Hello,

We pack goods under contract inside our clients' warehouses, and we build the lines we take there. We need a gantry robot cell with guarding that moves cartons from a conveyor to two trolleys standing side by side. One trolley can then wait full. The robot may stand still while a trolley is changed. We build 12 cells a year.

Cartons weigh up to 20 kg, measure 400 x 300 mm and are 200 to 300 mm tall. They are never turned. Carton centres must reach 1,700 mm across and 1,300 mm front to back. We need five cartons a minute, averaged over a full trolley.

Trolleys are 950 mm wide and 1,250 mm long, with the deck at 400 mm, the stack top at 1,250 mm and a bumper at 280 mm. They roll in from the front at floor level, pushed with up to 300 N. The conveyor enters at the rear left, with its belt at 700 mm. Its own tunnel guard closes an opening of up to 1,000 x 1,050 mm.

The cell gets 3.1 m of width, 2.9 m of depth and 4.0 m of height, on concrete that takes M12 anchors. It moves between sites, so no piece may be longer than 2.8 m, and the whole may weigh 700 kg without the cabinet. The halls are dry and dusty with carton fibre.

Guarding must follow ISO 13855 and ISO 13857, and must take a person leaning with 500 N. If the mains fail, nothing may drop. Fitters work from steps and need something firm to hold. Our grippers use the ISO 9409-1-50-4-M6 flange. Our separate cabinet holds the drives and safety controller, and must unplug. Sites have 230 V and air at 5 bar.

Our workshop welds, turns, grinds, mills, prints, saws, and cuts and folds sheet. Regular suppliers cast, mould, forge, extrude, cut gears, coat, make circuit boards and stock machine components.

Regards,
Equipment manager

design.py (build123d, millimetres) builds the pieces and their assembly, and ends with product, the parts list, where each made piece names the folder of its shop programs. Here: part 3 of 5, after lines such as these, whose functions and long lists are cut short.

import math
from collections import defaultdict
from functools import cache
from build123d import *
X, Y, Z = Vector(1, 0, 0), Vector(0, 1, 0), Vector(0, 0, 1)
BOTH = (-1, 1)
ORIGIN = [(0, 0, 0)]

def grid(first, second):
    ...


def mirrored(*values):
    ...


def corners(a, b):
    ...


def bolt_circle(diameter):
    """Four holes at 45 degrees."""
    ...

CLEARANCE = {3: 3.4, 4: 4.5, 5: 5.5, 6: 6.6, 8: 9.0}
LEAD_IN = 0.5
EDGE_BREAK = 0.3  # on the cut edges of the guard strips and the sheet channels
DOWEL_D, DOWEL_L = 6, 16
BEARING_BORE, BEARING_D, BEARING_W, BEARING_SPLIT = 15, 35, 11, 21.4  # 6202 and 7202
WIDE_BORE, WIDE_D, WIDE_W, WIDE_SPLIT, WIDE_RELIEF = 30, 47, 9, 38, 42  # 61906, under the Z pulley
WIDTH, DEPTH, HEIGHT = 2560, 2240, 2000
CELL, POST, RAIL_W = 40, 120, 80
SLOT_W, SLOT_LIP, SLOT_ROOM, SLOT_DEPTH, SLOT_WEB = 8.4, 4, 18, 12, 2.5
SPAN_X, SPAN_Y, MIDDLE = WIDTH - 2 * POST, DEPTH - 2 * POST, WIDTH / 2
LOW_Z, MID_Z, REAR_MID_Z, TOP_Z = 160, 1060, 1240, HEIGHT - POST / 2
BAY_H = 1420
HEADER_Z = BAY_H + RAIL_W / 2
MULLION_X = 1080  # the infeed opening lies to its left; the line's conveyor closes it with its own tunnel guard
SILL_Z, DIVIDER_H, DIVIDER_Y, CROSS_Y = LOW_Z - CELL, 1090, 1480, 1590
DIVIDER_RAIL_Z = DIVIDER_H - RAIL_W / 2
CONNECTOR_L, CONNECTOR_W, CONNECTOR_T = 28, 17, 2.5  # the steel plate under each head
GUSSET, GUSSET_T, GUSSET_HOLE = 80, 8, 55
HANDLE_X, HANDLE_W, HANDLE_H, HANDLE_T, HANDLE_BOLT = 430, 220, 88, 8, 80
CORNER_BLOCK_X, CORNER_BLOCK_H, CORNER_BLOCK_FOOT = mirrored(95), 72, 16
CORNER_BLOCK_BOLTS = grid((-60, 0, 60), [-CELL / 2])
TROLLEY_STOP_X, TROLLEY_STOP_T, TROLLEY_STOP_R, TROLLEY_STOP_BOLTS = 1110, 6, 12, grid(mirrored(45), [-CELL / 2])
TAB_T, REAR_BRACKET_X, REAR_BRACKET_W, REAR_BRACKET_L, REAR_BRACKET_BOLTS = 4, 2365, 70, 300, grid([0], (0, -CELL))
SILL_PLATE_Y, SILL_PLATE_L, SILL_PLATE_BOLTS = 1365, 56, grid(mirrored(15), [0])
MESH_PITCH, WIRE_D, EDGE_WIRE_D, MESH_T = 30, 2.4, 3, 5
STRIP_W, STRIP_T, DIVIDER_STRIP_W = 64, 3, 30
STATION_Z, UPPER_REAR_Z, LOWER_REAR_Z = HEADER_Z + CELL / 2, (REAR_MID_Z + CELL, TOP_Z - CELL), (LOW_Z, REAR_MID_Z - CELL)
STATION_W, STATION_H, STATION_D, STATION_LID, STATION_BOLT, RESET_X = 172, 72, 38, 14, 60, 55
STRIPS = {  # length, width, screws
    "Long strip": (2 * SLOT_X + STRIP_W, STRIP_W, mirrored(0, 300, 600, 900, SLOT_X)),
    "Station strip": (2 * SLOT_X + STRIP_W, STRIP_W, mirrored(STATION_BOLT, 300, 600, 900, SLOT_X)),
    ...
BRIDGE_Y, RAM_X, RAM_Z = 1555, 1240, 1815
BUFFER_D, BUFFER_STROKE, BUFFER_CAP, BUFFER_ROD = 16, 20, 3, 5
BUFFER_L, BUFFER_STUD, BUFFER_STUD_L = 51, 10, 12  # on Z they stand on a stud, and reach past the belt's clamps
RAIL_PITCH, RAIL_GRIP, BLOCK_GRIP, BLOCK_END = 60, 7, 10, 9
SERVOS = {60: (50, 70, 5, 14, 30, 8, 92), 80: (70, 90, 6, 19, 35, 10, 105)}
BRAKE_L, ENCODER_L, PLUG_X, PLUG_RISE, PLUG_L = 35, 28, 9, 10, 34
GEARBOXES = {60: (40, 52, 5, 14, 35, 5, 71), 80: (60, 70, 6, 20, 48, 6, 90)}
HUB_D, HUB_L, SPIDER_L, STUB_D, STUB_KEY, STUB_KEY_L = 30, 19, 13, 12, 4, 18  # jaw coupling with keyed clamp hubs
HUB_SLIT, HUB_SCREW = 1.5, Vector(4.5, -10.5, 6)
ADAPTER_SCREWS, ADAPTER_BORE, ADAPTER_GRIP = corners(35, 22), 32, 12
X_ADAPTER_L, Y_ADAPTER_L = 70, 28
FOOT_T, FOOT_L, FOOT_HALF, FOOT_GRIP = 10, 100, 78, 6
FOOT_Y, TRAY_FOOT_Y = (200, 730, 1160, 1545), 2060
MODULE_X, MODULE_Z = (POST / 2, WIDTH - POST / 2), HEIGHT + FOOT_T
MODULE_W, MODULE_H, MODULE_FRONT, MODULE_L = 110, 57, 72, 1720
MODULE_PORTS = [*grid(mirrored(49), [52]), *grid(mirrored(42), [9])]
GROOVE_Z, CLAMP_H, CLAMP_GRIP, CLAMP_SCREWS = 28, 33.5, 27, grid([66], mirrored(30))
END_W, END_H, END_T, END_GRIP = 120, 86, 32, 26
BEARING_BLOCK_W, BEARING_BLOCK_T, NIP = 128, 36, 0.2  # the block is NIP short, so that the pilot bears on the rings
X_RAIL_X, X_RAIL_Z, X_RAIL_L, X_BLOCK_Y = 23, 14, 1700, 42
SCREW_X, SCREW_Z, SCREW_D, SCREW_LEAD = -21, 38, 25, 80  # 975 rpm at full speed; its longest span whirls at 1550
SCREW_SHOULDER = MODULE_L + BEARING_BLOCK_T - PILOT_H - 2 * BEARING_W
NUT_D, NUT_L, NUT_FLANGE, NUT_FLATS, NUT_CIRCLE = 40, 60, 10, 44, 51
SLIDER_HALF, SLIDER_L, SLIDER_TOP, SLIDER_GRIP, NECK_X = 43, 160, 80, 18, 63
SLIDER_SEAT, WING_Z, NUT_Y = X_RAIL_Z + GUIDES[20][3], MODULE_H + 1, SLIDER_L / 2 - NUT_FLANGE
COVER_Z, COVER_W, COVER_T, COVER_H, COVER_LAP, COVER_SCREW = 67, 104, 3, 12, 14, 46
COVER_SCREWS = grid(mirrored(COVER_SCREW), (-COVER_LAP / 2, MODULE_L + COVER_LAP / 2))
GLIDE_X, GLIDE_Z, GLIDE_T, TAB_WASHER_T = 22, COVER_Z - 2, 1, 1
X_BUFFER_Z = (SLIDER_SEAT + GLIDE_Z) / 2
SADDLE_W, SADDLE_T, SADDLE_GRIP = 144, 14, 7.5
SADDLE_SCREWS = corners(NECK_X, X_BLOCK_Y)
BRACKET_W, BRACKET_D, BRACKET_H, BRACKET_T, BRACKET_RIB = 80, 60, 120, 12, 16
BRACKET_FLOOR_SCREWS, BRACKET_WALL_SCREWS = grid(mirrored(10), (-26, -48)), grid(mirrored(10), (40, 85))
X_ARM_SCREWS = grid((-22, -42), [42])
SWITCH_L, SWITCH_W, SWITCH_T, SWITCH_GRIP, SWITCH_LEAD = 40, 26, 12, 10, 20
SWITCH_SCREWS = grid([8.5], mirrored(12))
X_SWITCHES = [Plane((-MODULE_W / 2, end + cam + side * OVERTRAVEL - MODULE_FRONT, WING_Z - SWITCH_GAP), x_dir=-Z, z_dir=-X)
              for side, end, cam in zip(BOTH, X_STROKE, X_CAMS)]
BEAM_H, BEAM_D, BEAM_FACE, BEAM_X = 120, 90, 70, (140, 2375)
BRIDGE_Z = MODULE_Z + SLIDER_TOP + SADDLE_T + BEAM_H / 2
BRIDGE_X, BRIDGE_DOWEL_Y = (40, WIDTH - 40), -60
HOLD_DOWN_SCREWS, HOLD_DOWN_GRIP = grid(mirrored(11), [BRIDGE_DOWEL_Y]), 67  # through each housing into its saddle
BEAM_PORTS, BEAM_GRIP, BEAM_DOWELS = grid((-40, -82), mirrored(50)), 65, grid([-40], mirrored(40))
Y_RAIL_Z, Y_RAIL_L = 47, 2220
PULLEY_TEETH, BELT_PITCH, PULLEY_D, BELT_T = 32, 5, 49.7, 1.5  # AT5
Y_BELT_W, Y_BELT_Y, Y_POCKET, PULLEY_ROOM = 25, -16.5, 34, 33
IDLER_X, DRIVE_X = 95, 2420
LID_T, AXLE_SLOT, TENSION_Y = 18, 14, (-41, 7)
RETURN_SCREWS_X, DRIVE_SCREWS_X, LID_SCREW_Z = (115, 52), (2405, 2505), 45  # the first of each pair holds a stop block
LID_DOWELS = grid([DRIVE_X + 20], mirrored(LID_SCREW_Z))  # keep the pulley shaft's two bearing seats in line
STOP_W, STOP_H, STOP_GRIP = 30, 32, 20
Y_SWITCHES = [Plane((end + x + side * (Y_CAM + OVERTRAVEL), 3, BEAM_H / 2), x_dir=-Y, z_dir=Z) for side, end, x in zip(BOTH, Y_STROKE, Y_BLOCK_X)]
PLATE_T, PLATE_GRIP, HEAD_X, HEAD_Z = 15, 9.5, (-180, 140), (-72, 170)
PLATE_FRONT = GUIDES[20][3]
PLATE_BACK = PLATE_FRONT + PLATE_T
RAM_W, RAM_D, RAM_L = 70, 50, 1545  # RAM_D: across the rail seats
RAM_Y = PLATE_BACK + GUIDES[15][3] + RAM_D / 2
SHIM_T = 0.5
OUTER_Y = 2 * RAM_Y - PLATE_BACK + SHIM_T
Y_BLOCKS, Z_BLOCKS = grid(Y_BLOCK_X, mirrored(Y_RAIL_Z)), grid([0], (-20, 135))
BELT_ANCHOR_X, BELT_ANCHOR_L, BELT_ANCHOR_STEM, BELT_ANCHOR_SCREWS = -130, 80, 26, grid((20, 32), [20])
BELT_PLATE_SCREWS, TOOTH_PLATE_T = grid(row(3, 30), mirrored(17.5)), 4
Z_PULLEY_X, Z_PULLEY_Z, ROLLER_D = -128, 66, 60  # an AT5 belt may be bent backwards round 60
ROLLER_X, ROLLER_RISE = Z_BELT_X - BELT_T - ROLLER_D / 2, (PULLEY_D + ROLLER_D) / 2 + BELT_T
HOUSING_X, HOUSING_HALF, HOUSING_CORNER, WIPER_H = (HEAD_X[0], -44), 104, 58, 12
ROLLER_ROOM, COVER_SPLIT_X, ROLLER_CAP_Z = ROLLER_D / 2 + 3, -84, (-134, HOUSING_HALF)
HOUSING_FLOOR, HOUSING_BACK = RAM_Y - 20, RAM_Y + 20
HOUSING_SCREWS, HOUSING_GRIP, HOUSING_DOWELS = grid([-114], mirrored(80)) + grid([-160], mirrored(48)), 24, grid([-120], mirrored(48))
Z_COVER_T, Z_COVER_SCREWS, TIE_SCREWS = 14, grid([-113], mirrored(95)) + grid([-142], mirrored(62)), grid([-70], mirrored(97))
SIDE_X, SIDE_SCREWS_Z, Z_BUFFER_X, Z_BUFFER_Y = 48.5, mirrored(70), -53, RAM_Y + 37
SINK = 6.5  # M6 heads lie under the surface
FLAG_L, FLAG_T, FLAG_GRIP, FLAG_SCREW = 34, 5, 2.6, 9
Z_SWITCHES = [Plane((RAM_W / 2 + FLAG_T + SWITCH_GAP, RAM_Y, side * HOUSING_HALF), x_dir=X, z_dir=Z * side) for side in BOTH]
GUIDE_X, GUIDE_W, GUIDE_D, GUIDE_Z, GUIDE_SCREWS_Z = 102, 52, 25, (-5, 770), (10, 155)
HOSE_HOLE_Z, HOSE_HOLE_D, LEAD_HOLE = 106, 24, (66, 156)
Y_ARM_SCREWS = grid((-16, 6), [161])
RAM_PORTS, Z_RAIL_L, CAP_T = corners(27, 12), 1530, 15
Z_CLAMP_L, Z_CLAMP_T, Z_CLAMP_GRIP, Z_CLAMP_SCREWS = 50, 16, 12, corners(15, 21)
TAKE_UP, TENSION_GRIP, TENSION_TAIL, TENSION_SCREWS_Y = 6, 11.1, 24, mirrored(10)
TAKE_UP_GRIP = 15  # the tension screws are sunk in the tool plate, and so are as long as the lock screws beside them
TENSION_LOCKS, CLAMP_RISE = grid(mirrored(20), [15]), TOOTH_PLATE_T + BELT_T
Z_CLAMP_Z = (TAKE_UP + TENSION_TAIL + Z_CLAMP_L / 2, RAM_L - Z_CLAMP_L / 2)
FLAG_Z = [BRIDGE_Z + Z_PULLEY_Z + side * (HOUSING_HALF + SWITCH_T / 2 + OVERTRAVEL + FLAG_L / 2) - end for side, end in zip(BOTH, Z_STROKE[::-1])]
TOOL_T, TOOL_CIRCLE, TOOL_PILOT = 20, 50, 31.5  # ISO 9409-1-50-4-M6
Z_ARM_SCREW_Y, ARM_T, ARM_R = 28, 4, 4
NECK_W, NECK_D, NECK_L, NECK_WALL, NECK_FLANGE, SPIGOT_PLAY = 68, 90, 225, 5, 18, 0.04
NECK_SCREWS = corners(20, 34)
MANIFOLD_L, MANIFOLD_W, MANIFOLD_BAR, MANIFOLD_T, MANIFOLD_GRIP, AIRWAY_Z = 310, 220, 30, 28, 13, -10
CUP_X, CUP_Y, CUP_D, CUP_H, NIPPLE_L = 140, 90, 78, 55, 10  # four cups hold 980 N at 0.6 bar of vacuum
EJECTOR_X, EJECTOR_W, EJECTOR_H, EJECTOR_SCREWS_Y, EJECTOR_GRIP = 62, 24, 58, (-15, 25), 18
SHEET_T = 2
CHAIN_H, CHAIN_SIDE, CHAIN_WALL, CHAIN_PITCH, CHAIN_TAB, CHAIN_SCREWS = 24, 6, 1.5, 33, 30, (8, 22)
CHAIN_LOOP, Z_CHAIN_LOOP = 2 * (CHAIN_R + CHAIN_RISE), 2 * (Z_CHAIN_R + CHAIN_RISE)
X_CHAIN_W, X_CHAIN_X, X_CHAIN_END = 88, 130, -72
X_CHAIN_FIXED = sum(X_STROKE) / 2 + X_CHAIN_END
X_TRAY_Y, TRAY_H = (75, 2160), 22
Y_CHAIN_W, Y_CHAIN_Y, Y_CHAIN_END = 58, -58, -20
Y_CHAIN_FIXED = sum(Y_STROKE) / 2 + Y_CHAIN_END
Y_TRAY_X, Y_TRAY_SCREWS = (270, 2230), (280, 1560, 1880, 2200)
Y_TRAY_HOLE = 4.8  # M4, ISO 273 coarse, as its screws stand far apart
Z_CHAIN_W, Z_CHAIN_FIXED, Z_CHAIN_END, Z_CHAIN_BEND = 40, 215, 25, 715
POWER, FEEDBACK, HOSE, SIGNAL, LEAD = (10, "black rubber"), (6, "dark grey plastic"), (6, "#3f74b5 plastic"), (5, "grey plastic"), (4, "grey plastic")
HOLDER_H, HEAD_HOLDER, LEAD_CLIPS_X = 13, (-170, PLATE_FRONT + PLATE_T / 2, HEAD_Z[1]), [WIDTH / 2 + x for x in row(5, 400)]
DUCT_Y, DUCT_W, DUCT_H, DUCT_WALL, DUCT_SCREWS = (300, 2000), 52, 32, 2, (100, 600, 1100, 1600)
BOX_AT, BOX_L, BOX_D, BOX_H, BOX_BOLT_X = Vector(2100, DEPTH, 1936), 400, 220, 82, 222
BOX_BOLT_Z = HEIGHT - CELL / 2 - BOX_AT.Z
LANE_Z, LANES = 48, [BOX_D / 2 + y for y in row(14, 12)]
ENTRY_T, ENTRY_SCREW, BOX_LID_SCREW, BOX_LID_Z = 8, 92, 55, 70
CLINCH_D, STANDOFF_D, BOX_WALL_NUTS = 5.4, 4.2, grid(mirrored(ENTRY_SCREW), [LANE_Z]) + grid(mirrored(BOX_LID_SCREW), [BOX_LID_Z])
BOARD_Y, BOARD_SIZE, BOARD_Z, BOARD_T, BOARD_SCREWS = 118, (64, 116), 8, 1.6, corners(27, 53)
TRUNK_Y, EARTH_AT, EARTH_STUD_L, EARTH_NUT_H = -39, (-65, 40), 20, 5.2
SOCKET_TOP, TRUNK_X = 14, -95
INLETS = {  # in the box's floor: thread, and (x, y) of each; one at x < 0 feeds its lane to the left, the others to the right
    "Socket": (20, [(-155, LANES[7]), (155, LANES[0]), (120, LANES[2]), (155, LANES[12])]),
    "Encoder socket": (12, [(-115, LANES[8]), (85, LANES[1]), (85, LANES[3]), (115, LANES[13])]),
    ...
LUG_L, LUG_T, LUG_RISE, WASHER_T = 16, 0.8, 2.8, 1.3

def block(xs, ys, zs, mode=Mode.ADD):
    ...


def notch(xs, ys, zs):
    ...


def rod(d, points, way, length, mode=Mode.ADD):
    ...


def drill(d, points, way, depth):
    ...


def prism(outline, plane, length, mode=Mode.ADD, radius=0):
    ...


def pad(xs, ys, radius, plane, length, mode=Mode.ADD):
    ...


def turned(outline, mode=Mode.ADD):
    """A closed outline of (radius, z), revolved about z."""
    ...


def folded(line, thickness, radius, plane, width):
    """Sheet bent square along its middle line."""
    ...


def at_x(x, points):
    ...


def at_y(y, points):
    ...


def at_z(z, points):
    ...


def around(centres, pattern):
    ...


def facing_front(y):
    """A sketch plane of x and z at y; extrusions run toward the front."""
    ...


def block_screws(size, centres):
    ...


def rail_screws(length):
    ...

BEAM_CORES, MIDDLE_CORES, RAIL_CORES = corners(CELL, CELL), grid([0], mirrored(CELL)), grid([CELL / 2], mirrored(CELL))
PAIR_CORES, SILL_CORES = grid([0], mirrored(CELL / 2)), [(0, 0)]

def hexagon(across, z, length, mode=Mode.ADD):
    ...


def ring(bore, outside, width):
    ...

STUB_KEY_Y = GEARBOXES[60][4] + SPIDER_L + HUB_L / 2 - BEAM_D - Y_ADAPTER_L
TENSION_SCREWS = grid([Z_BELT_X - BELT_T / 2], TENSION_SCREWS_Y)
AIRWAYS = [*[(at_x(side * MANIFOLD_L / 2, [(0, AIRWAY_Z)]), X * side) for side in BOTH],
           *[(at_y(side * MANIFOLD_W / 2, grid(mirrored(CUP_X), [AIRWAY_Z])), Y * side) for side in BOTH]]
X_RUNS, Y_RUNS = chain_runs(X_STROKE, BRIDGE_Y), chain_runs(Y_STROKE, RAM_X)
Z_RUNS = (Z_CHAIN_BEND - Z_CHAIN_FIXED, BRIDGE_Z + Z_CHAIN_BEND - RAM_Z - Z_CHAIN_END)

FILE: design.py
def channel(width, height, plane, length):
    half, floor = (width - SHEET_T) / 2, SHEET_T / 2
    folded([(-half, height), (-half, floor), (half, floor), (half, height)], SHEET_T, SHEET_T, plane, length)


def deburred_channel(blank, along, up):
    """Both rims and both ends are broken, inside and outside."""
    with BuildPart() as piece:
        add(blank)
        cut_faces = [*piece.faces().filter_by(along), *piece.faces().filter_by(up).group_by(up)[-1]]
        chamfer([edge for face in cut_faces for edge in face.edges() if edge.length > 2 * SHEET_T], EDGE_BREAK)
    return piece.part


def x_tray_blank():
    with BuildPart() as tray:
        channel(X_CHAIN_W + 10, TRAY_H, facing_front(X_TRAY_Y[1]), X_TRAY_Y[1] - X_TRAY_Y[0])
        drill(CLEARANCE[4], at_z(0, grid([0], (*FOOT_Y[2:], TRAY_FOOT_Y))), Z, SHEET_T)
        drill(CLEARANCE[4], [(0, X_CHAIN_FIXED + y, 0) for y in CHAIN_SCREWS], Z, SHEET_T)
    return tray.part


def make_x_tray():
    return deburred_channel(x_tray_blank(), Axis.Y, Axis.Z)


def y_tray_blank():
    with BuildPart() as tray:
        channel(Y_CHAIN_W + 10, TRAY_H, Plane.YZ.offset(Y_TRAY_X[0]), Y_TRAY_X[1] - Y_TRAY_X[0])
        drill(Y_TRAY_HOLE, at_z(0, grid([*Y_TRAY_SCREWS, *(Y_CHAIN_FIXED + x for x in CHAIN_SCREWS)], [0])), Z, SHEET_T)
    return tray.part


def make_y_tray():
    return deburred_channel(y_tray_blank(), Axis.X, Axis.Z)


def chain_guide_blank():
    with BuildPart() as guide:
        channel(GUIDE_W, GUIDE_D, Plane.XY.offset(GUIDE_Z[0]), GUIDE_Z[1] - GUIDE_Z[0])
        drill(CLEARANCE[6], at_y(0, grid([0], GUIDE_SCREWS_Z)), Y, SHEET_T)
        drill(HOSE_HOLE_D, [(0, 0, HOSE_HOLE_Z)], Y, SHEET_T)
        drill(CLEARANCE[4], [(0, 0, Z_CHAIN_FIXED - z) for z in CHAIN_SCREWS], Y, SHEET_T)
    return guide.part


def make_chain_guide():
    return deburred_channel(chain_guide_blank(), Axis.Z, Axis.Y)


X_ARM_Z = SHEET_T + CHAIN_LOOP - SLIDER_TOP - SADDLE_T
X_ARM_Y = X_CHAIN_END + BEAM_D - BEAM_FACE
Z_ARM_Y = PLATE_BACK + SHEET_T + Z_CHAIN_LOOP - RAM_Y
Y_ARM_Z = BEAM_H / 2 + SHEET_T + CHAIN_LOOP


def make_x_chain_arm():
    """Tows the X chain from the right bridge bracket."""
    x, z = (BRACKET_W + ARM_T) / 2, X_ARM_Z + ARM_T / 2
    with BuildPart() as arm:
        folded([(x, 30), (x, z), (X_CHAIN_X + X_CHAIN_W / 2, z)], ARM_T, ARM_R, facing_front(-12), 42)
        drill(CLEARANCE[5], at_x(BRACKET_W / 2, X_ARM_SCREWS), X, ARM_T)
        drill(CLEARANCE[4], [(X_CHAIN_X, X_ARM_Y + y, X_ARM_Z) for y in CHAIN_SCREWS], Z, ARM_T)
    return arm.part


def make_y_chain_arm():
    """Tows the Y chain from the head plate's front face."""
    y, z = PLATE_FRONT - ARM_T / 2, Y_ARM_Z + ARM_T / 2
    with BuildPart() as arm:
        folded([(y, 152), (y, z), (Y_CHAIN_Y - Y_CHAIN_W / 2, z)], ARM_T, ARM_R, Plane.YZ.offset(-25), 40)
        drill(CLEARANCE[5], at_y(PLATE_FRONT, Y_ARM_SCREWS), -Y, ARM_T)
        drill(CLEARANCE[4], [(Y_CHAIN_END + x, Y_CHAIN_Y, Y_ARM_Z) for x in CHAIN_SCREWS], Z, ARM_T)
    return arm.part


def make_z_chain_arm():
    x, y = (RAM_W + ARM_T) / 2, Z_ARM_Y + ARM_T / 2
    with BuildPart() as arm:
        folded([(x, -37), (x, y), (GUIDE_X + Z_CHAIN_W / 2, y)], ARM_T, ARM_R, Plane.XY.offset(-TOOL_T), TOOL_T + Z_CHAIN_END)
        drill(CLEARANCE[5], at_x(RAM_W / 2, grid(mirrored(Z_ARM_SCREW_Y), [-TOOL_T / 2])), X, ARM_T)
        drill(CLEARANCE[4], [(GUIDE_X, Z_ARM_Y, Z_CHAIN_END - z) for z in CHAIN_SCREWS], Y, ARM_T)
    return arm.part


def make_lead_duct():
    length = DUCT_Y[1] - DUCT_Y[0]
    with BuildPart() as duct:
        block((0, DUCT_W), (0, length), mirrored(DUCT_H / 2))
        notch((DUCT_WALL, DUCT_W - DUCT_WALL), (0, length), (DUCT_WALL - DUCT_H / 2, DUCT_H))
        drill(CLEARANCE[6], at_x(0, grid(DUCT_SCREWS, [0])), X, DUCT_WALL)
        drill(14, at_x(DUCT_W, grid(DUCT_SCREWS, [0])), -X, DUCT_WALL)
    return duct.part


def make_cable_holder():
    """A finger that keeps a row of cables on the face."""
    with BuildPart() as holder:
        prism([(-8, 0), (8, 0), (8, POWER[0]), (97, POWER[0]), (97, 1), (100, 1), (100, HOLDER_H), (-8, HOLDER_H)], facing_front(8), 16)
        drill(CLEARANCE[6], ORIGIN, Z, HOLDER_H)
    return holder.part


def make_lead_clip():
    with BuildPart() as clip:
        pad(mirrored(10), mirrored(6), 2, Plane.XY, 2)
        block(mirrored(3), mirrored(4), (0, SWITCH_T - 2))
        drill(LEAD[0], [(-3, 0, SWITCH_T / 2)], X, 6)
        notch(mirrored(3), mirrored(1.2), (SWITCH_T / 2, SWITCH_T))
    return clip.part


def make_connection_box():
    """A tray on the rear beam. The cabinet's cables plug in from below."""
    bend = 2 * SHEET_T
    with BuildPart() as box:
        channel(BOX_L, BOX_H - SHEET_T, facing_front(BOX_D - bend), BOX_D - 2 * bend)
        channel(BOX_D, BOX_H, Plane((bend - BOX_L / 2, BOX_D / 2, 0), x_dir=Y, z_dir=X), BOX_L - 2 * bend)
        block(mirrored(BOX_BOLT_X + 12), (0, SHEET_T), (3 * SHEET_T, BOX_BOLT_Z + 16))  # ears
        for side in BOTH:
            wall = side * BOX_L / 2
            notch((wall, wall - side * SHEET_T), (LANES[0] - 6, LANES[-1] + 6), (LANE_Z - 7, LANE_Z + 7))
            drill(CLINCH_D, at_x(wall, around([(BOX_D / 2, 0)], BOX_WALL_NUTS)), X * -side, SHEET_T)
        drill(CLEARANCE[6], at_y(0, grid(mirrored(BOX_BOLT_X), [BOX_BOLT_Z])), Y, SHEET_T)
        for size, spots in INLETS.values():
            drill(size + 0.5, at_z(0, spots), Z, SHEET_T)
        drill(STANDOFF_D, at_z(0, around([(0, BOARD_Y)], BOARD_SCREWS)), Z, SHEET_T)
    return box.part


def box_lid_blank():
    with BuildPart() as lid:
        channel(BOX_L + 2 * SHEET_T, 22, Plane((0, 0, BOX_H + SHEET_T), x_dir=X, z_dir=Y), BOX_D)
        drill(CLEARANCE[4], at_x(-BOX_L, around([(BOX_D / 2, 0)], grid(mirrored(BOX_LID_SCREW), [BOX_LID_Z]))), X, 2 * BOX_L)
    return lid.part


def make_box_lid():
    return deburred_channel(box_lid_blank(), Axis.Y, -Axis.Z)


def make_entry_plate():
    """Split cable entry with fourteen grommets."""
    with BuildPart() as plate:
        pad(mirrored(ENTRY_SCREW + 7), mirrored(12), 4, Plane.XY, ENTRY_T)
        drill(POWER[0] + 0.2, [(y - BOX_D / 2, 0, 0) for y in LANES], Z, ENTRY_T)
        drill(CLEARANCE[4], at_z(0, grid(mirrored(ENTRY_SCREW), [0])), Z, ENTRY_T)
    return plate.part


def round_socket(name, barrel, pins):
    """A keyed bulkhead connector whose shell carries the cable's screen. It has the pins, since the cabinet's cable is the live side."""
    bore = barrel - 3.5
    with BuildPart() as socket:
        hexagon(barrel + 4, 0, -4)
        rod(barrel, ORIGIN, -Z, barrel + 4)
        rod(INLETS[name][0], ORIGIN, Z, SOCKET_TOP)
        drill(bore, [(0, 0, -6)], -Z, barrel)
        block(mirrored(0.6), (bore / 2 - 0.8, bore / 2 + 0.5), (-6, -barrel - 4))
        with Locations((0, 0, -6)), PolarLocations(0.3 * bore, pins):
            Cylinder(barrel / 30, barrel / 2, align=(Align.CENTER, Align.CENTER, Align.MAX))
    return socket.part


def make_socket():
    return round_socket("Socket", 23, 6)


def make_encoder_socket():
    return round_socket("Encoder socket", 12, 8)


def make_safety_socket():
    return round_socket("Safety socket", 12, 8)


def make_trunk_socket():
    return round_socket("Trunk socket", 12, 12)


def make_socket_nut():
    with BuildPart() as nut:
        hexagon(30, 0, 10)
        drill(20, ORIGIN, Z, 10)
    return nut.part


def make_air_fitting():
    with BuildPart() as fitting:
        hexagon(17, 0, -12)
        rod(12, ORIGIN, Z, SOCKET_TOP)
        drill(4, [(0, 0, -12)], Z, SOCKET_TOP + 12)
    return fitting.part


def make_fitting_nut():
    with BuildPart() as nut:
        hexagon(18, 0, 6)
        drill(12, ORIGIN, Z, 6)
    return nut.part


def make_earth_stud():
    """Capacitor-discharge weld stud."""
    with BuildPart() as stud:
        turned([(0, 0), (3.75, 0), (3.75, LUG_T), (3, LUG_T), (3, EARTH_STUD_L - LEAD_IN), (3 - LEAD_IN, EARTH_STUD_L), (0, EARTH_STUD_L)])
    return stud.part


def make_earth_nut():
    with BuildPart() as nut:
        hexagon(10, 0, EARTH_NUT_H)
        drill(6, ORIGIN, Z, EARTH_NUT_H)
    return nut.part


def make_earth_lug():
    with BuildPart() as lug:
        rod(11, ORIGIN, Z, LUG_T)
        block((-LUG_L, 0), mirrored(2), (0, LUG_T))
        rod(5, [(-LUG_L, 0, LUG_RISE)], X, 8)
        drill(6.5, ORIGIN, Z, LUG_T)
    return lug.part


def make_lock_washer():
    return ring(6.1, 14, WASHER_T)


def make_standoff():
    return ring(3, STANDOFF_D, BOARD_Z)


def make_sensor_board():
    with BuildPart() as board:
        block(mirrored(BOARD_SIZE[0] / 2), mirrored(BOARD_SIZE[1] / 2), (0, BOARD_T))
        drill(3.2, at_z(0, BOARD_SCREWS), Z, BOARD_T)
    return board.part


# ---------------------------------------------------------------- where each copy goes, in the order of assembly

PLACES, BODIES, JOINS, PLUNGERS = defaultdict(list), defaultdict(list), [], []


class Site:
    """A frame of reference on a body. Its methods place copies and return the steps that put them there."""

    def __init__(self, body, plane=Plane.XY):
        self.body, self.plane = body, plane

    def at(self, point):
        return self.plane.from_local_coords(Vector(point))

    def way(self, way):
        return self.at(way) - self.plane.origin

    def inner(self, origin, x_dir=X, z_dir=Z, body=None):
        return Site(body or self.body, Plane(self.at(origin), x_dir=self.way(x_dir), z_dir=self.way(z_dir)))

    def put(self, piece, places=ORIGIN, way=Z, travel=100, body=None):
        names = []
        for place in places:
            place = place.location if isinstance(place, Plane) else place if isinstance(place, Location) else Pos(*place)
            PLACES[piece].append(self.plane.location * place)
            names.append(f"{piece}-{len(PLACES[piece])}")
        BODIES[body or self.body] += names
        return {"put": names, "from": tuple(self.way(way)), "travel": travel}

    def screws(self, piece, points, way, travel=None, body=None):
        """Screws whose heads bear at the points and look along way."""
        return self.put(piece, [Plane(p, z_dir=way) for p in points], way, travel or int(piece.rpartition("x")[2]) + 20, body)

    def hammer_nuts(self, points, way, slot):
        return [{**self.put("Hammer nut", [Plane(p, x_dir=slot.cross(way), z_dir=way)], way, 20),
                 "turn": {"at": tuple(self.at(p)), "axis": tuple(self.way(way)), "angle": 90}} for p in points]

    def aside(self, name, steps, way, travel):
        return [{"group": name, "steps": steps}, {"put": ["@" + name], "from": tuple(self.way(way)), "travel": travel}]


def together(*steps):
    return {**steps[0], "put": [name for step in steps for name in step["put"]]}


def last(piece):
    return f"{piece}-{len(PLACES[piece])}"


def join(first, second, how="press"):
    """Joins the copies of two pieces that were placed last."""
    JOINS.append([last(first), last(second), how])


def bearing(site, z, way, inner_body, outer_body, shaft=None, housing=None, kind=""):
    """The ring that turns is pressed, onto the shaft or into the housing; the other slides into place between shoulders."""
    inner, outer = (f"{kind} {which} ring".strip().capitalize() for which in ("inner", "outer"))
    step = together(site.put(inner, [(0, 0, z)], way, 70, inner_body), site.put(outer, [(0, 0, z)], way, 70, outer_body))
    join(*((inner, shaft) if shaft else (outer, housing)))
    return step


def buffer(site, piece, point, way):
    """A shock absorber; its plunger slides in it, and its own spring brings it back."""
    body = f"buffer {len(PLUNGERS) + 1}"
    step = together(site.screws(piece, [point], way, 80), site.screws(f"{piece} plunger", [point], way, 80, body))
    PLUNGERS.append({"name": body, "type": "slide", "on": site.body, "moves": body, "at": tuple(site.at(point)), "axis": tuple(site.way(-way)),
                     "range": [0, BUFFER_STROKE], "holds_by": [last(piece), last(f"{piece} plunger")]})
    return step


def dowels(site, points, way, piece):
    """Pressed half way into the piece at points on its face."""
    steps = []
    for point in points:
        steps.append(site.screws("Dowel", [Vector(point) - way * DOWEL_L / 2], way, 40))
        join("Dowel", piece)
    return steps


def limit_switches(site, planes):
    steps = []
    for plane in planes:
        switch = site.inner(plane.origin, plane.x_dir, plane.z_dir)
        steps += [switch.put("Limit switch", travel=30), switch.screws("Cap screw M3x16", at_z(SWITCH_GRIP, SWITCH_SCREWS), Z)]
    return steps


CELL_SITE = Site("frame")
MODULES = [CELL_SITE.inner((x, MODULE_FRONT, MODULE_Z)) for x in MODULE_X]
BRIDGE = CELL_SITE.inner((0, BRIDGE_Y + BEAM_FACE, BRIDGE_Z), body="bridge")
BRACKETS = [BRIDGE.inner((x, -BEAM_D, -BEAM_H / 2)) for x in MODULE_X]

HEAD = BRIDGE.inner((RAM_X, 0, 0), body="head")
BELT_ANCHOR = HEAD.inner((BELT_ANCHOR_X, 0, 0), -X, -Z)
Z_DRIVE = HEAD.inner((0, 0, Z_PULLEY_Z))
RAM = HEAD.inner((0, RAM_Y, RAM_Z - BRIDGE_Z), body="ram")
GRIPPER = RAM.inner((0, 0, -TOOL_T - NECK_L))
BOX = CELL_SITE.inner(BOX_AT)
LUGS = [BOX.inner((*EARTH_AT, SHEET_T + EARTH_NUT_H + k * LUG_T), way) for k, way in enumerate((X, -X, -Y), 1)]  # to each inlet, and to the frame
FRAME_LUG = BOX.inner((-BOX_L / 2 - 70, WASHER_T, BOX_BOLT_Z), Z, Y)
STATION = CELL_SITE.inner((MIDDLE, -MESH_T - STRIP_T, STATION_Z), X, -Y)


def with_connectors(piece, origin, x_dir, z_dir, length, start=(), end=(), slot=Z):
    """A profile with its connectors started in the cores, ready to slide into the neighbours' slots, which run along slot."""
    site = CELL_SITE.inner(origin, x_dir, z_dir)
    steps = [site.put(piece)]
    for cores, z, way in ((start, -SLOT_LIP, -z_dir), (end, length + SLOT_LIP, z_dir)):
        points = [site.at(p) for p in at_z(z, cores)]
        if points:
            steps += [CELL_SITE.put("Connector plate", [Plane(p, x_dir=slot, z_dir=way) for p in points], way, 30),
                      CELL_SITE.screws("Button screw M8x30", [p + way * CONNECTOR_T for p in points], way)]
    return steps


def cable_holder(site, screw="Cap screw M6x20"):
    return [site.put("Cable holder"), site.screws(screw, [(0, 0, HOLDER_H)], Z, 100)]


def frame_steps(anchor_nuts):
    cell, half, rear_y = CELL_SITE, POST / 2, DEPTH - RAIL_W / 2

    def lengthwise(piece, x, z, cores, x_dir=X):
        return with_connectors(piece, (x, POST, z), x_dir, Y, SPAN_Y, cores, cores)

    def crosswise(piece, y, z, cores):
        return with_connectors(piece, (POST, y, z), -Y, X, SPAN_X, cores, cores)

    def lowered(name, steps, z):
        return cell.aside(name, steps, Z, HEIGHT + POST - z)

    steps = [cell.put("Front post", at_z(0, grid(MODULE_X, [half]))), cell.put("Rear post", at_z(0, grid(MODULE_X, [DEPTH - half]))), *anchor_nuts[:-1]]
    cross_rail = with_connectors("Cross rail", (RAIL_W, CROSS_Y, SILL_Z), Z, X, 0, PAIR_CORES, slot=Y)
    steps += lowered("left sill", lengthwise("Low side rail", RAIL_W / 2, LOW_Z, RAIL_CORES) + cell.aside("cross rail", cross_rail, Y, 700), LOW_Z)
    right_rail = with_connectors("Right cross rail", (WIDTH - POST, CROSS_Y, SILL_Z), Z, -X, 0, PAIR_CORES, slot=Y)
    steps += lowered("right sill", lengthwise("Side sill", WIDTH - half, LOW_Z, MIDDLE_CORES) + cell.aside("right cross rail", right_rail, Y, 700), LOW_Z)
    steps += lowered("left rail", lengthwise("Side rail", RAIL_W / 2, MID_Z, RAIL_CORES), MID_Z)
    steps += lowered("right rail", lengthwise("Side rail", WIDTH - RAIL_W / 2, MID_Z, RAIL_CORES, -X), MID_Z)
    rear = with_connectors("Mullion", (MULLION_X, rear_y, LOW_Z + half), X, Z, REAR_MID_Z - LOW_Z - POST, PAIR_CORES, PAIR_CORES, X)
    for z in (LOW_Z, REAR_MID_Z):
        rail, *connectors = crosswise("Rear rail", rear_y, z, RAIL_CORES)
        rear += [{**rail, "travel": MULLION_X}, *connectors]
    steps += lowered("rear wall", rear, LOW_Z)
    divider = with_connectors("Divider sill", (MIDDLE, POST, SILL_Z), X, Y, 0, SILL_CORES)
    divider += cell.aside("divider upright", with_connectors("Divider upright", (MIDDLE, DIVIDER_Y, SILL_Z + CELL / 2), X, Z, 0, PAIR_CORES, slot=Y), Y, 250)
    divider += cell.aside("divider rail", with_connectors("Divider rail", (MIDDLE, POST, DIVIDER_RAIL_Z), X, Y, DIVIDER_Y - CELL - POST, PAIR_CORES, PAIR_CORES), Z, POST)
    front = with_connectors("Centre post", (MIDDLE, half, 0), X, Z, BAY_H, end=MIDDLE_CORES, slot=X) + anchor_nuts[-1:] + cell.aside("divider", divider, Z, BAY_H)
    steps += lowered("front wall", front + cell.aside("header", crosswise("Header", half, HEADER_Z, PAIR_CORES), X, MIDDLE), 0)
    for name, x in zip(("left beam", "right beam"), MODULE_X):
        steps += lowered(name, lengthwise("Side beam", x, TOP_Z, BEAM_CORES), TOP_Z)
    for name, y in (("front beam", half), ("rear beam", DEPTH - half)):
        steps += lowered(name, crosswise("Cross beam", y, TOP_Z, BEAM_CORES), TOP_Z)

    for (x, inward_x), (y, inward_y) in grid(list(zip(MODULE_X, (X, -X))), ((half, Y), (DEPTH - half, -Y))):
        for inward in (inward_x, inward_y):
            corner = cell.inner(Vector(x, y, HEIGHT - POST) + inward * half, inward)
            steps += corner.hammer_nuts([X * GUSSET_HOLE], -Z, X) + corner.hammer_nuts([Z * -GUSSET_HOLE], X, Z)
            steps += [corner.put("Gusset", way=X), corner.screws("Cap screw M6x16", [(GUSSET_HOLE, 0, -GUSSET_T)], -Z, 2 * GUSSET),
                      corner.screws("Cap screw M6x16", [(GUSSET_T, 0, -GUSSET_HOLE)], X, 2 * GUSSET)]
    for x in mirrored(HANDLE_X):
        handle, bolts = cell.inner((MIDDLE + x, POST, HEIGHT)), grid(mirrored(HANDLE_BOLT), [-CELL / 2])
        steps += [*handle.hammer_nuts(at_y(0, bolts), Y, X), handle.put("Handle", way=Y), handle.screws("Cap screw M6x16", at_y(HANDLE_T, bolts), Y)]
    duct, bolts = cell.inner((POST, DUCT_Y[0], HEIGHT - CELL / 2)), grid(DUCT_SCREWS, [0])
    steps += [*duct.hammer_nuts(at_x(0, bolts), X, Y), duct.put("Lead duct", way=X, travel=300), duct.screws("Button screw M6x12", at_x(DUCT_WALL, bolts), X, 80)]
    lying = at_z(HEIGHT, grid((400, 950, 1500), [DEPTH - POST + CELL / 2])) + at_z(BAY_H + RAIL_W, grid((400, 1000, 1700, 2300), [CELL / 2]))
    for holder in (*[cell.inner(point, Y) for point in lying], cell.inner((POST, CELL / 2, 1620), Y, X)):
        steps += holder.hammer_nuts([Vector()], Z, Y) + cable_holder(holder)
    corner = cell.inner((MIDDLE, CROSS_Y, SILL_Z + CELL / 2))
    for bolt, slot in zip(at_z(0, CORNER_BLOCK_BOLTS), (X, Y, X)):
        steps += corner.hammer_nuts([bolt], Z, slot)
    steps += [corner.put("Corner block"), corner.screws("Cap screw M6x25", at_z(CORNER_BLOCK_FOOT, CORNER_BLOCK_BOLTS), Z)]
    for piece, site, bolts in (("Rear bracket", cell.inner((REAR_BRACKET_X, DEPTH - RAIL_W, REAR_MID_Z), X, -Y), REAR_BRACKET_BOLTS),
                               ("Sill plate", cell.inner((MIDDLE - CELL / 2, SILL_PLATE_Y, SILL_Z), -Y, -X), SILL_PLATE_BOLTS)):
        steps += [*site.hammer_nuts(at_z(0, bolts), Z, X), site.put(piece), site.screws("Button screw M6x12", at_z(TAB_T, bolts), Z)]
    for x in (TROLLEY_STOP_X, WIDTH - TROLLEY_STOP_X):
        stop = cell.inner((x, CROSS_Y, SILL_Z + CELL / 2))
        steps += [*stop.hammer_nuts(at_z(0, TROLLEY_STOP_BOLTS), Z, X), stop.put("Trolley stop"),
                  stop.screws("Button screw M6x16", at_z(TROLLEY_STOP_T, TROLLEY_STOP_BOLTS), Z)]
    return steps


def gearbox(site, name, output, rotor):
    return together(site.put(f"{name} gearbox case", way=-Z), site.put(f"{name} gearbox carrier", body=output), site.put(f"{name} gearbox sun", body=rotor))


def servo(site, size, name, rotor):
    """The motor on its gearbox, whose hub clamps the shaft."""
    _, circle, screw, _, _, flange, long = SERVOS[size]
    motor, kind = site.inner((0, 0, -GEARBOXES[size][6])), "Z servo" if name == "Z" else "Servo"
    parts = [motor.put(f"{kind} case", way=-Z), motor.put(f"{kind} rotor", body=rotor),
             motor.put(f"{kind} brake", [(0, 0, -long)]), motor.put(f"{kind} encoder", [(0, 0, -long - BRAKE_L)])]
    join(f"{name} gearbox sun", f"{kind} rotor", "clamp")
    return [together(*parts), motor.screws(f"Cap screw M{screw}x20", at_z(-flange, bolt_circle(circle)), -Z)]


def hub(site, piece, shaft, body):
    steps = [site.put(piece, travel=40, body=body), site.screws("Cap screw M3x12", [HUB_SCREW], X, body=body)]
    join(piece, shaft, "clamp")
    return steps


def driven_hub(site, shaft, body):
    return hub(site.inner((0, 0, GEARBOXES[60][4] + SPIDER_L + HUB_L), -X, -Z), "Driven hub", shaft, body)


def coupled_drive(site, name, group, housing, length, screw, turn, output, rotor):
    """Servo, gearbox and half the coupling on their adapter, plugged onto the driven hub."""
    out, flange = GEARBOXES[60][4], site.inner((0, 0, 0), turn)
    steps = [gearbox(site, name, output, rotor), *hub(site.inner((0, 0, out - HUB_L)), "Driving hub", f"{name} gearbox carrier", output),
             site.put("Spider", [(0, 0, out)], body=output), flange.put(housing),
             site.screws("Cap screw M5x20", at_z(ADAPTER_GRIP, bolt_circle(GEARBOXES[60][1])), Z, length + 20)]
    join("Spider", "Driving hub")
    join("Spider", "Driven hub")
    return [*site.aside(group, steps + servo(site, 60, name, rotor), -Z, 80), flange.screws(screw, at_z(0, ADAPTER_SCREWS), -Z)]


def module_steps(site, side):
    """The right module's clamps stay finger-tight until the bridge has been run from end to end and has drawn it parallel to the left."""
    screw_body, rotor = f"{side} screw", f"{side} rotor"
    slider = site.inner((0, BRIDGE_Y - MODULE_FRONT, 0), body="bridge")
    axis = site.inner((SCREW_X, 0, SCREW_Z), -X, Y)
    drive = site.inner((SCREW_X, MODULE_L + BEARING_BLOCK_T + X_ADAPTER_L, SCREW_Z), X, -Y)
    nut_y, blocks = BRIDGE_Y - MODULE_FRONT + NUT_Y, grid([X_RAIL_X], mirrored(X_BLOCK_Y))
    rail = [site.put("Module body"), site.put("X rail", [(X_RAIL_X, MODULE_L / 2, X_RAIL_Z)]),
            site.screws("Cap screw M5x16", [(X_RAIL_X, MODULE_L / 2 + y, X_RAIL_Z + RAIL_GRIP) for y in rail_screws(X_RAIL_L)], Z)]
    steps = [slider.put("X block", [Plane(p, x_dir=X * p.Y, z_dir=Z) for p in at_z(X_RAIL_Z, blocks)], Y, 350), slider.put("Slider"),
             slider.screws("Cap screw M5x25", at_z(SLIDER_SEAT + SLIDER_GRIP, block_screws(20, blocks)), Z, 50),
             *[buffer(slider, "Short buffer", (X_RAIL_X, end * SLIDER_L / 2, X_BUFFER_Z), Y * end) for end in BOTH],
             together(axis.put("Ball screw", travel=MODULE_L + 50, body=screw_body), axis.put("Ball nut", [(0, 0, nut_y)], body="bridge")),
             axis.screws("Cap screw M4x20", at_z(nut_y + NUT_FLANGE, bolt_circle(NUT_CIRCLE)), Z, body="bridge"),
             site.put("Bearing block", [(0, MODULE_L, 0)], Y), site.screws("Cap screw M5x40", at_y(MODULE_L + END_GRIP, MODULE_PORTS), Y)]
    steps += [bearing(axis, SCREW_SHOULDER + k * BEARING_W, Z, screw_body, "frame", "Ball screw", kind="thrust") for k in range(2)]
    steps += [axis.put("Tab washer", [(0, 0, SCREW_SHOULDER + 2 * BEARING_W)], body=screw_body),
              axis.put("Lock nut", [(0, 0, SCREW_SHOULDER + 2 * BEARING_W + TAB_WASHER_T)], body=screw_body), *driven_hub(drive, "Ball screw", screw_body)]
    for x in mirrored(GLIDE_X):
        steps.append(slider.put("Glide strip", [(x, 0, GLIDE_Z)]))
        join("Glide strip", "Slider", "glue")
    steps += [bearing(axis, -BEARING_W, -Z, screw_body, "frame", "Ball screw"), site.put("End plate", way=-Y),
              site.screws("Cap screw M5x40", at_y(-END_GRIP, MODULE_PORTS), -Y)]
    steps += coupled_drive(drive, "X", f"{side} drive", "Coupling housing", X_ADAPTER_L, "Cap screw M5x80", X, screw_body, rotor)
    steps += [site.put("Cover strip", [(0, 0, COVER_Z)]), site.screws("Cap screw M4x10", at_z(COVER_Z + COVER_T, COVER_SCREWS), Z)]
    steps += dowels(slider, at_z(SLIDER_TOP, grid(mirrored(NECK_X), [0])), Z, "Slider")
    saddle = [slider.put("Saddle", [(0, 0, SLIDER_TOP)]), slider.screws("Cap screw M6x20", at_z(SLIDER_TOP + SADDLE_GRIP, SADDLE_SCREWS), Z),
              *dowels(slider, [(0, BEAM_FACE + BRIDGE_DOWEL_Y, SLIDER_TOP + SADDLE_T)], Z, "Saddle")]
    if side == "left":
        steps += limit_switches(site, X_SWITCHES)

    feet, clamps = [], []
    for y in FOOT_Y if side == "left" else (*FOOT_Y, TRAY_FOOT_Y):
        foot, bolts = site.inner((0, y - MODULE_FRONT, 0)), grid(mirrored(CELL), [0])
        feet += [*foot.hammer_nuts(at_z(-FOOT_T, bolts), Z, Y), foot.put("Module foot" if side == "left" else "Tray foot"),
                 foot.screws("Button screw M6x16", at_z(FOOT_GRIP - FOOT_T, bolts), Z)]
        for outward in (-X, X) if y in FOOT_Y else ():
            clamp = foot.inner((0, 0, 0), outward)
            clamps += [clamp.put("Module clamp", way=X), clamp.screws("Cap screw M6x35", at_z(CLAMP_GRIP, CLAMP_SCREWS), Z)]
    return feet + site.aside(f"{side} module", rail, Z, 150) + clamps + steps + saddle


def bridge_steps():
    site, middle = BRIDGE, sum(BEAM_X) / 2
    teeth = BELT_ANCHOR.inner((0, Y_BELT_Y, PULLEY_D / 2 - TOOTH_PLATE_T))
    clamp = [BELT_ANCHOR.put("Belt anchor"), teeth.put("Y tooth plate", way=-Z), teeth.screws("Cap screw M4x12", at_z(0, BELT_PLATE_SCREWS), -Z)]
    steps = [site.put("Bridge beam"), site.put("Y rail", [Plane((middle, 0, z), x_dir=Z, z_dir=Y) for z in mirrored(Y_RAIL_Z)], Y),
             site.screws("Cap screw M5x16", at_y(RAIL_GRIP, grid([middle + x for x in rail_screws(Y_RAIL_L)], mirrored(Y_RAIL_Z))), Y),
             *site.aside("Y belt clamp", clamp, Y, 100), HEAD.put("Y block", [Plane(p, x_dir=Z * p.X, z_dir=Y) for p in at_y(0, Y_BLOCKS)], X, 1400)]
    for piece, x, way in (("Return housing", BEAM_X[0], -X), ("Drive housing", BEAM_X[1], X)):
        steps += dowels(site, at_x(x, BEAM_DOWELS), way, "Bridge beam")
        steps += [site.put(piece, way=way), site.screws("Cap screw M6x80", at_x(x + way.X * BEAM_GRIP, BEAM_PORTS), way, 180)]
    steps += dowels(site, at_y(0, LID_DOWELS), Y, "Drive housing")

    shaft, drive = site.inner((DRIVE_X, 0, 0), -X, Y, "Y pulley"), site.inner((DRIVE_X, -BEAM_D - Y_ADAPTER_L, 0), -X, Y)
    wheel = [shaft.put("Pulley shaft"), shaft.put("Pulley key", [(0, 0, Y_BELT_Y)], Y), shaft.put("Y pulley", [(0, 0, Y_BELT_Y)]),
             bearing(shaft, -Y_POCKET - BEARING_W, -Z, "Y pulley", "bridge", "Pulley shaft"),
             bearing(shaft, 0, Z, "Y pulley", "bridge", "Pulley shaft"), shaft.put("Coupling key", [(0, 0, STUB_KEY_Y)], Y), *driven_hub(drive, "Pulley shaft", "Y pulley")]
    for piece in ("Pulley key", "Y pulley", "Coupling key"):
        join(piece, "Pulley shaft")
    axle = site.inner((IDLER_X, 0, 0), X, Y)
    pulley, pin = axle.put("Idler pulley", [(0, 0, Y_BELT_Y)], body="Y idler"), axle.put("Idler axle", way=-Z)
    idler = [pulley, *[bearing(axle, Y_BELT_Y + z, Z, "bridge", "Y idler", housing="Idler pulley") for z in (-BEARING_W, 0)],
             axle.put("Circlip", [(0, 0, Y_BELT_Y + BEARING_W)], body="Y idler"), pin, axle.put("Idler spacer", [(0, 0, Y_BELT_Y + BEARING_W)])]
    steps += site.aside("drive pulley", wheel, Y, 100) + site.aside("return pulley", idler, Y, 100)
    steps.append({"put": site.put("Y belt", [((IDLER_X + DRIVE_X) / 2, Y_BELT_Y, 0)])["put"], "in_place": "threaded"})
    steps += [site.put("Drive lid", way=Y), site.put("Return lid", way=Y), site.screws("Cap screw M5x65", at_x(BRIDGE_X[0], grid(TENSION_Y, [0])), -X)]
    for (stop_x, plain_x), inward in ((RETURN_SCREWS_X, X), (DRIVE_SCREWS_X, -X)):
        steps += [site.put("Stop block", [(stop_x, 0, 0)], Y), site.screws("Cap screw M6x50", at_y(LID_T + STOP_GRIP, grid([stop_x], mirrored(LID_SCREW_Z))), Y),
                  site.screws("Cap screw M6x30", at_y(LID_T, grid([plain_x], mirrored(LID_SCREW_Z))), Y),
                  buffer(site, "Short buffer", (stop_x + inward.X * STOP_W / 2, PLATE_FRONT + PLATE_T / 2, 0), inward)]
    steps += coupled_drive(drive, "Y", "Y drive", "Gear plate", Y_ADAPTER_L, "Cap screw M5x40", Y, "Y pulley", "Y rotor")
    steps = site.aside("bridge", steps + limit_switches(site, Y_SWITCHES), Z, 200)
    steps.append(site.screws("Cap screw M6x80", at_z(HOLD_DOWN_GRIP - BEAM_H / 2, around(grid(MODULE_X, [0]), HOLD_DOWN_SCREWS)), Z, 180))
    for bracket in BRACKETS:
        steps += [bracket.put("Bridge bracket"), bracket.screws("Cap screw M6x25", at_z(BRACKET_T, BRACKET_FLOOR_SCREWS), Z),
                  bracket.screws("Cap screw M6x25", at_y(-BRACKET_T, BRACKET_WALL_SCREWS), -Y)]
    return steps


def head_steps():
    ram = [RAM.put("Ram")]
    for way in (-Y, Y):
        face = way.Y * RAM_D / 2
        ram += [RAM.put("Z rail", [Plane((0, face, RAM_L / 2), x_dir=X, z_dir=way)], way),
                RAM.screws("Cap screw M4x16", [(0, face + way.Y * RAIL_GRIP, RAM_L / 2 + z) for z in rail_screws(Z_RAIL_L)], way),
                HEAD.put("Z block", [Plane(p, x_dir=X * p.Z * -way.Y, z_dir=way) for p in at_y(RAM_Y + face, Z_BLOCKS)], -Z, 500)]
    flags = grid([0], FLAG_Z)
    ram += [RAM.put("Ram cap", [(0, 0, RAM_L)]), RAM.screws("Cap screw M6x20", at_z(RAM_L + CAP_T - SINK, RAM_PORTS), Z),
            RAM.put("Tool plate", way=-Z), RAM.screws("Cap screw M6x25", at_z(SINK - TOOL_T, RAM_PORTS), -Z),
            RAM.put("Switch flag", [Plane(p, x_dir=Z, z_dir=X) for p in at_x(RAM_W / 2, flags)], X),
            RAM.screws("Button screw M4x8", at_x(RAM_W / 2 + FLAG_GRIP, around(flags, grid([0], mirrored(FLAG_SCREW)))), X)]
    ram += [HEAD.put("Head plate", way=-Y), HEAD.screws("Cap screw M4x16", at_y(PLATE_BACK - BLOCK_GRIP, block_screws(15, Z_BLOCKS)), -Y),
            Z_DRIVE.put("Side plate", way=X), Z_DRIVE.screws("Cap screw M6x20", at_y(PLATE_FRONT + SINK, grid([SIDE_X], SIDE_SCREWS_Z)), -Y)]
    steps = HEAD.aside("ram", ram, Y, 150) + [
        HEAD.screws("Cap screw M5x16", at_y(PLATE_FRONT + PLATE_GRIP, block_screws(20, Y_BLOCKS)), Y),
        BELT_ANCHOR.screws("Cap screw M5x20", at_y(PLATE_FRONT + PLATE_GRIP, BELT_ANCHOR_SCREWS), Y)]

    site = Z_DRIVE
    steps += dowels(site, at_y(PLATE_BACK, HOUSING_DOWELS), Y, "Head plate")
    housing = [site.put("Z housing")]
    for z in mirrored(HOUSING_HALF - WIPER_H / 2):
        housing.append(site.put("Belt wiper", [(0, RAM_Y, z)], X))
        join("Belt wiper", "Z housing", "glue")
    steps += [*site.aside("omega housing", housing, Y, 150), site.screws("Cap screw M6x35", at_y(PLATE_BACK + HOUSING_GRIP, HOUSING_SCREWS), Y, 100)]
    for body, z in (("lower roller", -ROLLER_RISE), ("upper roller", ROLLER_RISE)):
        axle = site.inner((ROLLER_X, 0, z), X, Y)
        steps.append(axle.put("Roller axle"))
        join("Roller axle", "Z housing")
        roller = [axle.put("Roller", [(0, 0, RAM_Y)], body=body), *[bearing(axle, RAM_Y + y, Z, "head", body, housing="Roller") for y in (-BEARING_W, 0)]]
        roller.append(axle.put("Circlip", [(0, 0, RAM_Y + BEARING_W)], body=body))
        steps += [*axle.aside(body, roller, Z, 100), axle.put("Roller spacer", [(0, 0, RAM_Y + BEARING_W)])]
    sunk = OUTER_Y + PLATE_T - SINK
    steps += [site.put("Roller cap", way=Y), HEAD.put("Block shim", [Plane(p, x_dir=X, z_dir=Y) for p in at_y(OUTER_Y - SHIM_T, Z_BLOCKS)], Y),
              HEAD.put("Outer plate", way=Y), HEAD.screws("Cap screw M4x16", at_y(OUTER_Y + BLOCK_GRIP - SHIM_T, block_screws(15, Z_BLOCKS)), Y),
              site.screws("Cap screw M6x50", at_y(sunk, TIE_SCREWS), Y), site.screws("Cap screw M6x20", at_y(sunk, grid([SIDE_X], SIDE_SCREWS_Z)), Y)]
    for side, z in zip(BOTH, ROLLER_CAP_Z):
        steps.append({"put": buffer(site, "Buffer", (Z_BUFFER_X, Z_BUFFER_Y, z), Z * side)["put"], "path": [(0, 0, side * (BUFFER_STUD_L + 3)), (0, 150, 0)]})

    # With the cover still off, the belt is fed down beside the ram, drawn out between the rollers and laid round the pulley.
    wheel = site.inner((Z_PULLEY_X, RAM_Y, 0), X, -Y, "Z pulley")
    pulley = [wheel.put("Z pulley"), *[bearing(wheel, z, way, "Z pulley", "head", "Z pulley", kind="wide")
                                       for z, way in ((RAM_Y - HOUSING_FLOOR, Z), (RAM_Y - HOUSING_BACK - WIDE_W, -Z))]]
    steps += [*site.aside("omega pulley", pulley, Y, 100), {"put": site.put("Z belt", [(0, RAM_Y, 0)])["put"], "in_place": "threaded"}]
    steps += dowels(site, at_y(HOUSING_BACK, HOUSING_DOWELS), Y, "Z housing")
    drive = site.inner((Z_PULLEY_X, HOUSING_BACK + Z_COVER_T, 0), X, -Y)
    unit = [site.put("Z cover"), gearbox(drive, "Z", "Z pulley", "Z rotor"),
            drive.screws("Cap screw M6x16", at_z(Z_COVER_T - SINK, bolt_circle(GEARBOXES[80][1])), Z), *servo(drive, 80, "Z", "Z rotor")]
    return steps + [*site.aside("Z drive", unit, Y, 100), site.screws("Cap screw M6x25", at_y(HOUSING_BACK + Z_COVER_T, Z_COVER_SCREWS), Y),
                    *belt_ends(), *limit_switches(site, Z_SWITCHES)]


def belt_ends():
    low, high = [RAM.inner((-RAM_W / 2, 0, z), Z * side, -X) for z, side in zip(Z_CLAMP_Z, BOTH)]
    return [high.put("Z tooth plate", way=Y, travel=200), high.put("Belt clamp", [(0, 0, CLAMP_RISE)]),
            high.screws("Cap screw M4x25", at_z(CLAMP_RISE + Z_CLAMP_GRIP, Z_CLAMP_SCREWS), Z),
            low.put("Tension plate", way=-Y, travel=300), low.put("Tension block", [(0, 0, CLAMP_RISE)]),
            low.screws("Cap screw M4x16", at_z(CLAMP_RISE + TENSION_GRIP, Z_CLAMP_SCREWS), Z),
            RAM.screws("Cap screw M5x30", at_z(-TAKE_UP_GRIP, TENSION_SCREWS), -Z),
            RAM.screws("Cap screw M5x30", at_x(-RAM_W / 2 - CLAMP_RISE - Z_CLAMP_T, TENSION_LOCKS), -X)]


def gripper_steps():
    site = GRIPPER
    neck = [site.put("Gripper neck"), *dowels(site, [(0, TOOL_CIRCLE / 2, NECK_L)], Z, "Gripper neck"),
            *dowels(site, [(0, -TOOL_CIRCLE / 2, 0)], -Z, "Gripper neck")]
    plate = [site.put("Manifold"), *[site.screws("Plug M10x10", mouths, outward) for mouths, outward in AIRWAYS], site.put("Ejector", [(EJECTOR_X, 0, 0)]),
             site.screws("Cap screw M4x25", at_z(EJECTOR_GRIP, grid([EJECTOR_X], EJECTOR_SCREWS_Y)), Z, 80)]
    return [*site.aside("neck", neck, -Z, 100), site.screws("Cap screw M6x30", at_z(NECK_L - NECK_FLANGE, bolt_circle(TOOL_CIRCLE)), -Z, NECK_L + 40),
            *site.aside("gripper", plate, -Z, 100), site.screws("Cap screw M6x25", at_z(-MANIFOLD_GRIP, NECK_SCREWS), -Z),
            site.put("Suction cup", at_z(-MANIFOLD_T, corners(CUP_X, CUP_Y)), -Z)]


X_CHAIN = CELL_SITE.inner((MODULE_X[1] + X_CHAIN_X, X_CHAIN_FIXED - X_RUNS[0], MODULE_Z + SHEET_T + CHAIN_LOOP / 2), -Y, -X)
Y_CHAIN = BRIDGE.inner((Y_CHAIN_FIXED - Y_RUNS[0], Y_CHAIN_Y, BEAM_H / 2 + SHEET_T + CHAIN_LOOP / 2), -X, Y)
Z_CHAIN = HEAD.inner((GUIDE_X, PLATE_BACK + SHEET_T + Z_CHAIN_LOOP / 2, Z_CHAIN_BEND), Z, -X)


def chain_steps(site, piece, runs, towed_by, tray=SHEET_T, loop=CHAIN_LOOP):
    """Each end is bolted through its sheet with locking nuts, or, where tray is 0, screwed into the beam."""
    steps = [{"put": site.put(piece)["put"], "in_place": "opened"}]
    for side, run, body, sheet in zip(BOTH, runs, (site.body, towed_by), (tray, ARM_T)):
        holes = [(-run - x, 0) for x in CHAIN_SCREWS]
        if sheet:
            steps.append(site.screws(f"Button screw M4x{sheet + 8}", at_y(side * (loop / 2 + sheet), holes), Y * side, body=body))
        steps.append(site.screws("Locking nut" if sheet else "Button screw M4x8", at_y(side * (loop / 2 - CHAIN_WALL), holes), Y * -side, 40, body))
    return steps


def cable_way_steps():
    tray, guide = CELL_SITE.inner((MODULE_X[1] + X_CHAIN_X, 0, MODULE_Z)), HEAD.inner((GUIDE_X, PLATE_BACK, 0))
    steps = [tray.put("X tray", way=X), tray.screws("Button screw M4x8", at_z(SHEET_T, grid([0], (*FOOT_Y[2:], TRAY_FOOT_Y))), Z),
             BRACKETS[1].put("X chain arm"), BRACKETS[1].screws("Cap screw M5x12", at_x(BRACKET_W / 2 + ARM_T, X_ARM_SCREWS), X),
             *chain_steps(X_CHAIN, "X chain", X_RUNS, "bridge")]
    tray = BRIDGE.inner((0, Y_CHAIN_Y, BEAM_H / 2))
    steps += [tray.put("Y tray"), tray.screws("Button screw M4x8", at_z(SHEET_T, grid(Y_TRAY_SCREWS, [0])), Z),
              HEAD.put("Y chain arm"), HEAD.screws("Cap screw M5x16", at_y(PLATE_FRONT - ARM_T, Y_ARM_SCREWS), -Y),
              *chain_steps(Y_CHAIN, "Y chain", Y_RUNS, "head", 0),
              guide.put("Chain guide", way=Y), guide.screws("Button screw M6x12", at_y(SHEET_T, grid([0], GUIDE_SCREWS_Z)), Y),
              RAM.put("Z chain arm", way=X), RAM.screws("Cap screw M5x12", at_x(RAM_W / 2 + ARM_T, grid(mirrored(Z_ARM_SCREW_Y), [-TOOL_T / 2])), X),
              *chain_steps(Z_CHAIN, "Z chain", Z_RUNS, "ram", loop=Z_CHAIN_LOOP), *cable_holder(HEAD.inner(HEAD_HOLDER), "Cap screw M6x25")]
    for x in LEAD_CLIPS_X:
        steps.append(BRIDGE.put("Lead clip", [(x, Y_SWITCHES[0].origin.Y - SWITCH_LEAD, BEAM_H / 2)], travel=40))
        join("Lead clip", "Bridge beam", "glue")
    steps += [*FRAME_LUG.hammer_nuts([Z * -WASHER_T], Z, Y), FRAME_LUG.put("Lock washer", [Z * -WASHER_T]), FRAME_LUG.put("Earth lug"),
              FRAME_LUG.screws("Button screw M6x12", [Z * LUG_T], Z)]

    bolts, posts = grid(mirrored(BOX_BOLT_X), [BOX_BOLT_Z]), around([(0, BOARD_Y)], BOARD_SCREWS)
    box = [BOX.put("Connection box"), BOX.put("Earth stud", at_z(SHEET_T, [EARTH_AT]))]
    join("Earth stud", "Connection box", "weld")
    walls = [BOX.inner((side * BOX_L / 2, BOX_D / 2, 0), Y * side, X * side) for side in BOTH]
    for wall, point in grid(walls, at_z(-SHEET_T, BOX_WALL_NUTS)):
        box.append(wall.screws("Clinch nut", [point], -Z, 30))
        join("Clinch nut", "Connection box")
    for piece, (size, spots) in INLETS.items():
        box += [BOX.put(piece, at_z(0, spots), -Z), BOX.put("Socket nut" if size == 20 else "Fitting nut", at_z(SHEET_T, spots))]
    for point in at_z(0, posts):
        box.append(BOX.put("Standoff", [point], -Z))
        join("Standoff", "Connection box")
    box += [BOX.put("Sensor board", [(0, BOARD_Y, BOARD_Z)]), BOX.screws("Cap screw M3x6", at_z(BOARD_Z + BOARD_T, posts), Z),
            LUGS[0].put("Earth nut", [Z * -EARTH_NUT_H]), *[lug.put("Earth lug") for lug in LUGS],
            LUGS[-1].put("Lock washer", [Z * LUG_T]), LUGS[-1].put("Earth nut", [Z * (LUG_T + WASHER_T)])]
    for wall in walls:
        box += [wall.put("Entry plate", [(0, LANE_Z, 0)]), wall.screws("Cap screw M4x12", at_z(ENTRY_T, grid(mirrored(ENTRY_SCREW), [LANE_Z])), Z)]
    return steps + [*BOX.hammer_nuts(at_y(0, bolts), Y, X), *BOX.aside("connection box", box, Y, 100),
                    BOX.screws("Button screw M6x12", at_y(SHEET_T, bolts), Y), BOX.put("Box lid"),
                    *[wall.screws("Button screw M4x8", at_z(SHEET_T, grid(mirrored(BOX_LID_SCREW), [BOX_LID_Z])), Z) for wall in walls]]


def panel(wall, mesh_name, height, rails, stiles, posts):
    """Mesh under strips, each screwed on in turn. wall: x along it, y up, z outward. rails: (strip, height); stiles: (strip, x, height);
    posts: the x of upright slots."""
    nuts, strips = [], []
    for name, x, y, along in [(name, 0, y, X) for name, y in rails] + [(*stile, Y) for stile in stiles]:
        screws = []
        for distance in STRIPS[name][2]:
            point = Vector(x, y) + along * distance
            nuts += wall.hammer_nuts([point], Z, Y if along == Y or point.X in posts else X)
            if (name, abs(distance)) != ("Station strip", STATION_BOLT):
                screws.append(point + Z * (MESH_T + STRIP_T))
        strips += [wall.put(name, [Plane((x, y, MESH_T), x_dir=along, z_dir=Z)]), wall.screws("Button screw M6x16", screws, Z)]
    return [*nuts, wall.put(mesh_name, [(0, height, 0)]), *strips]
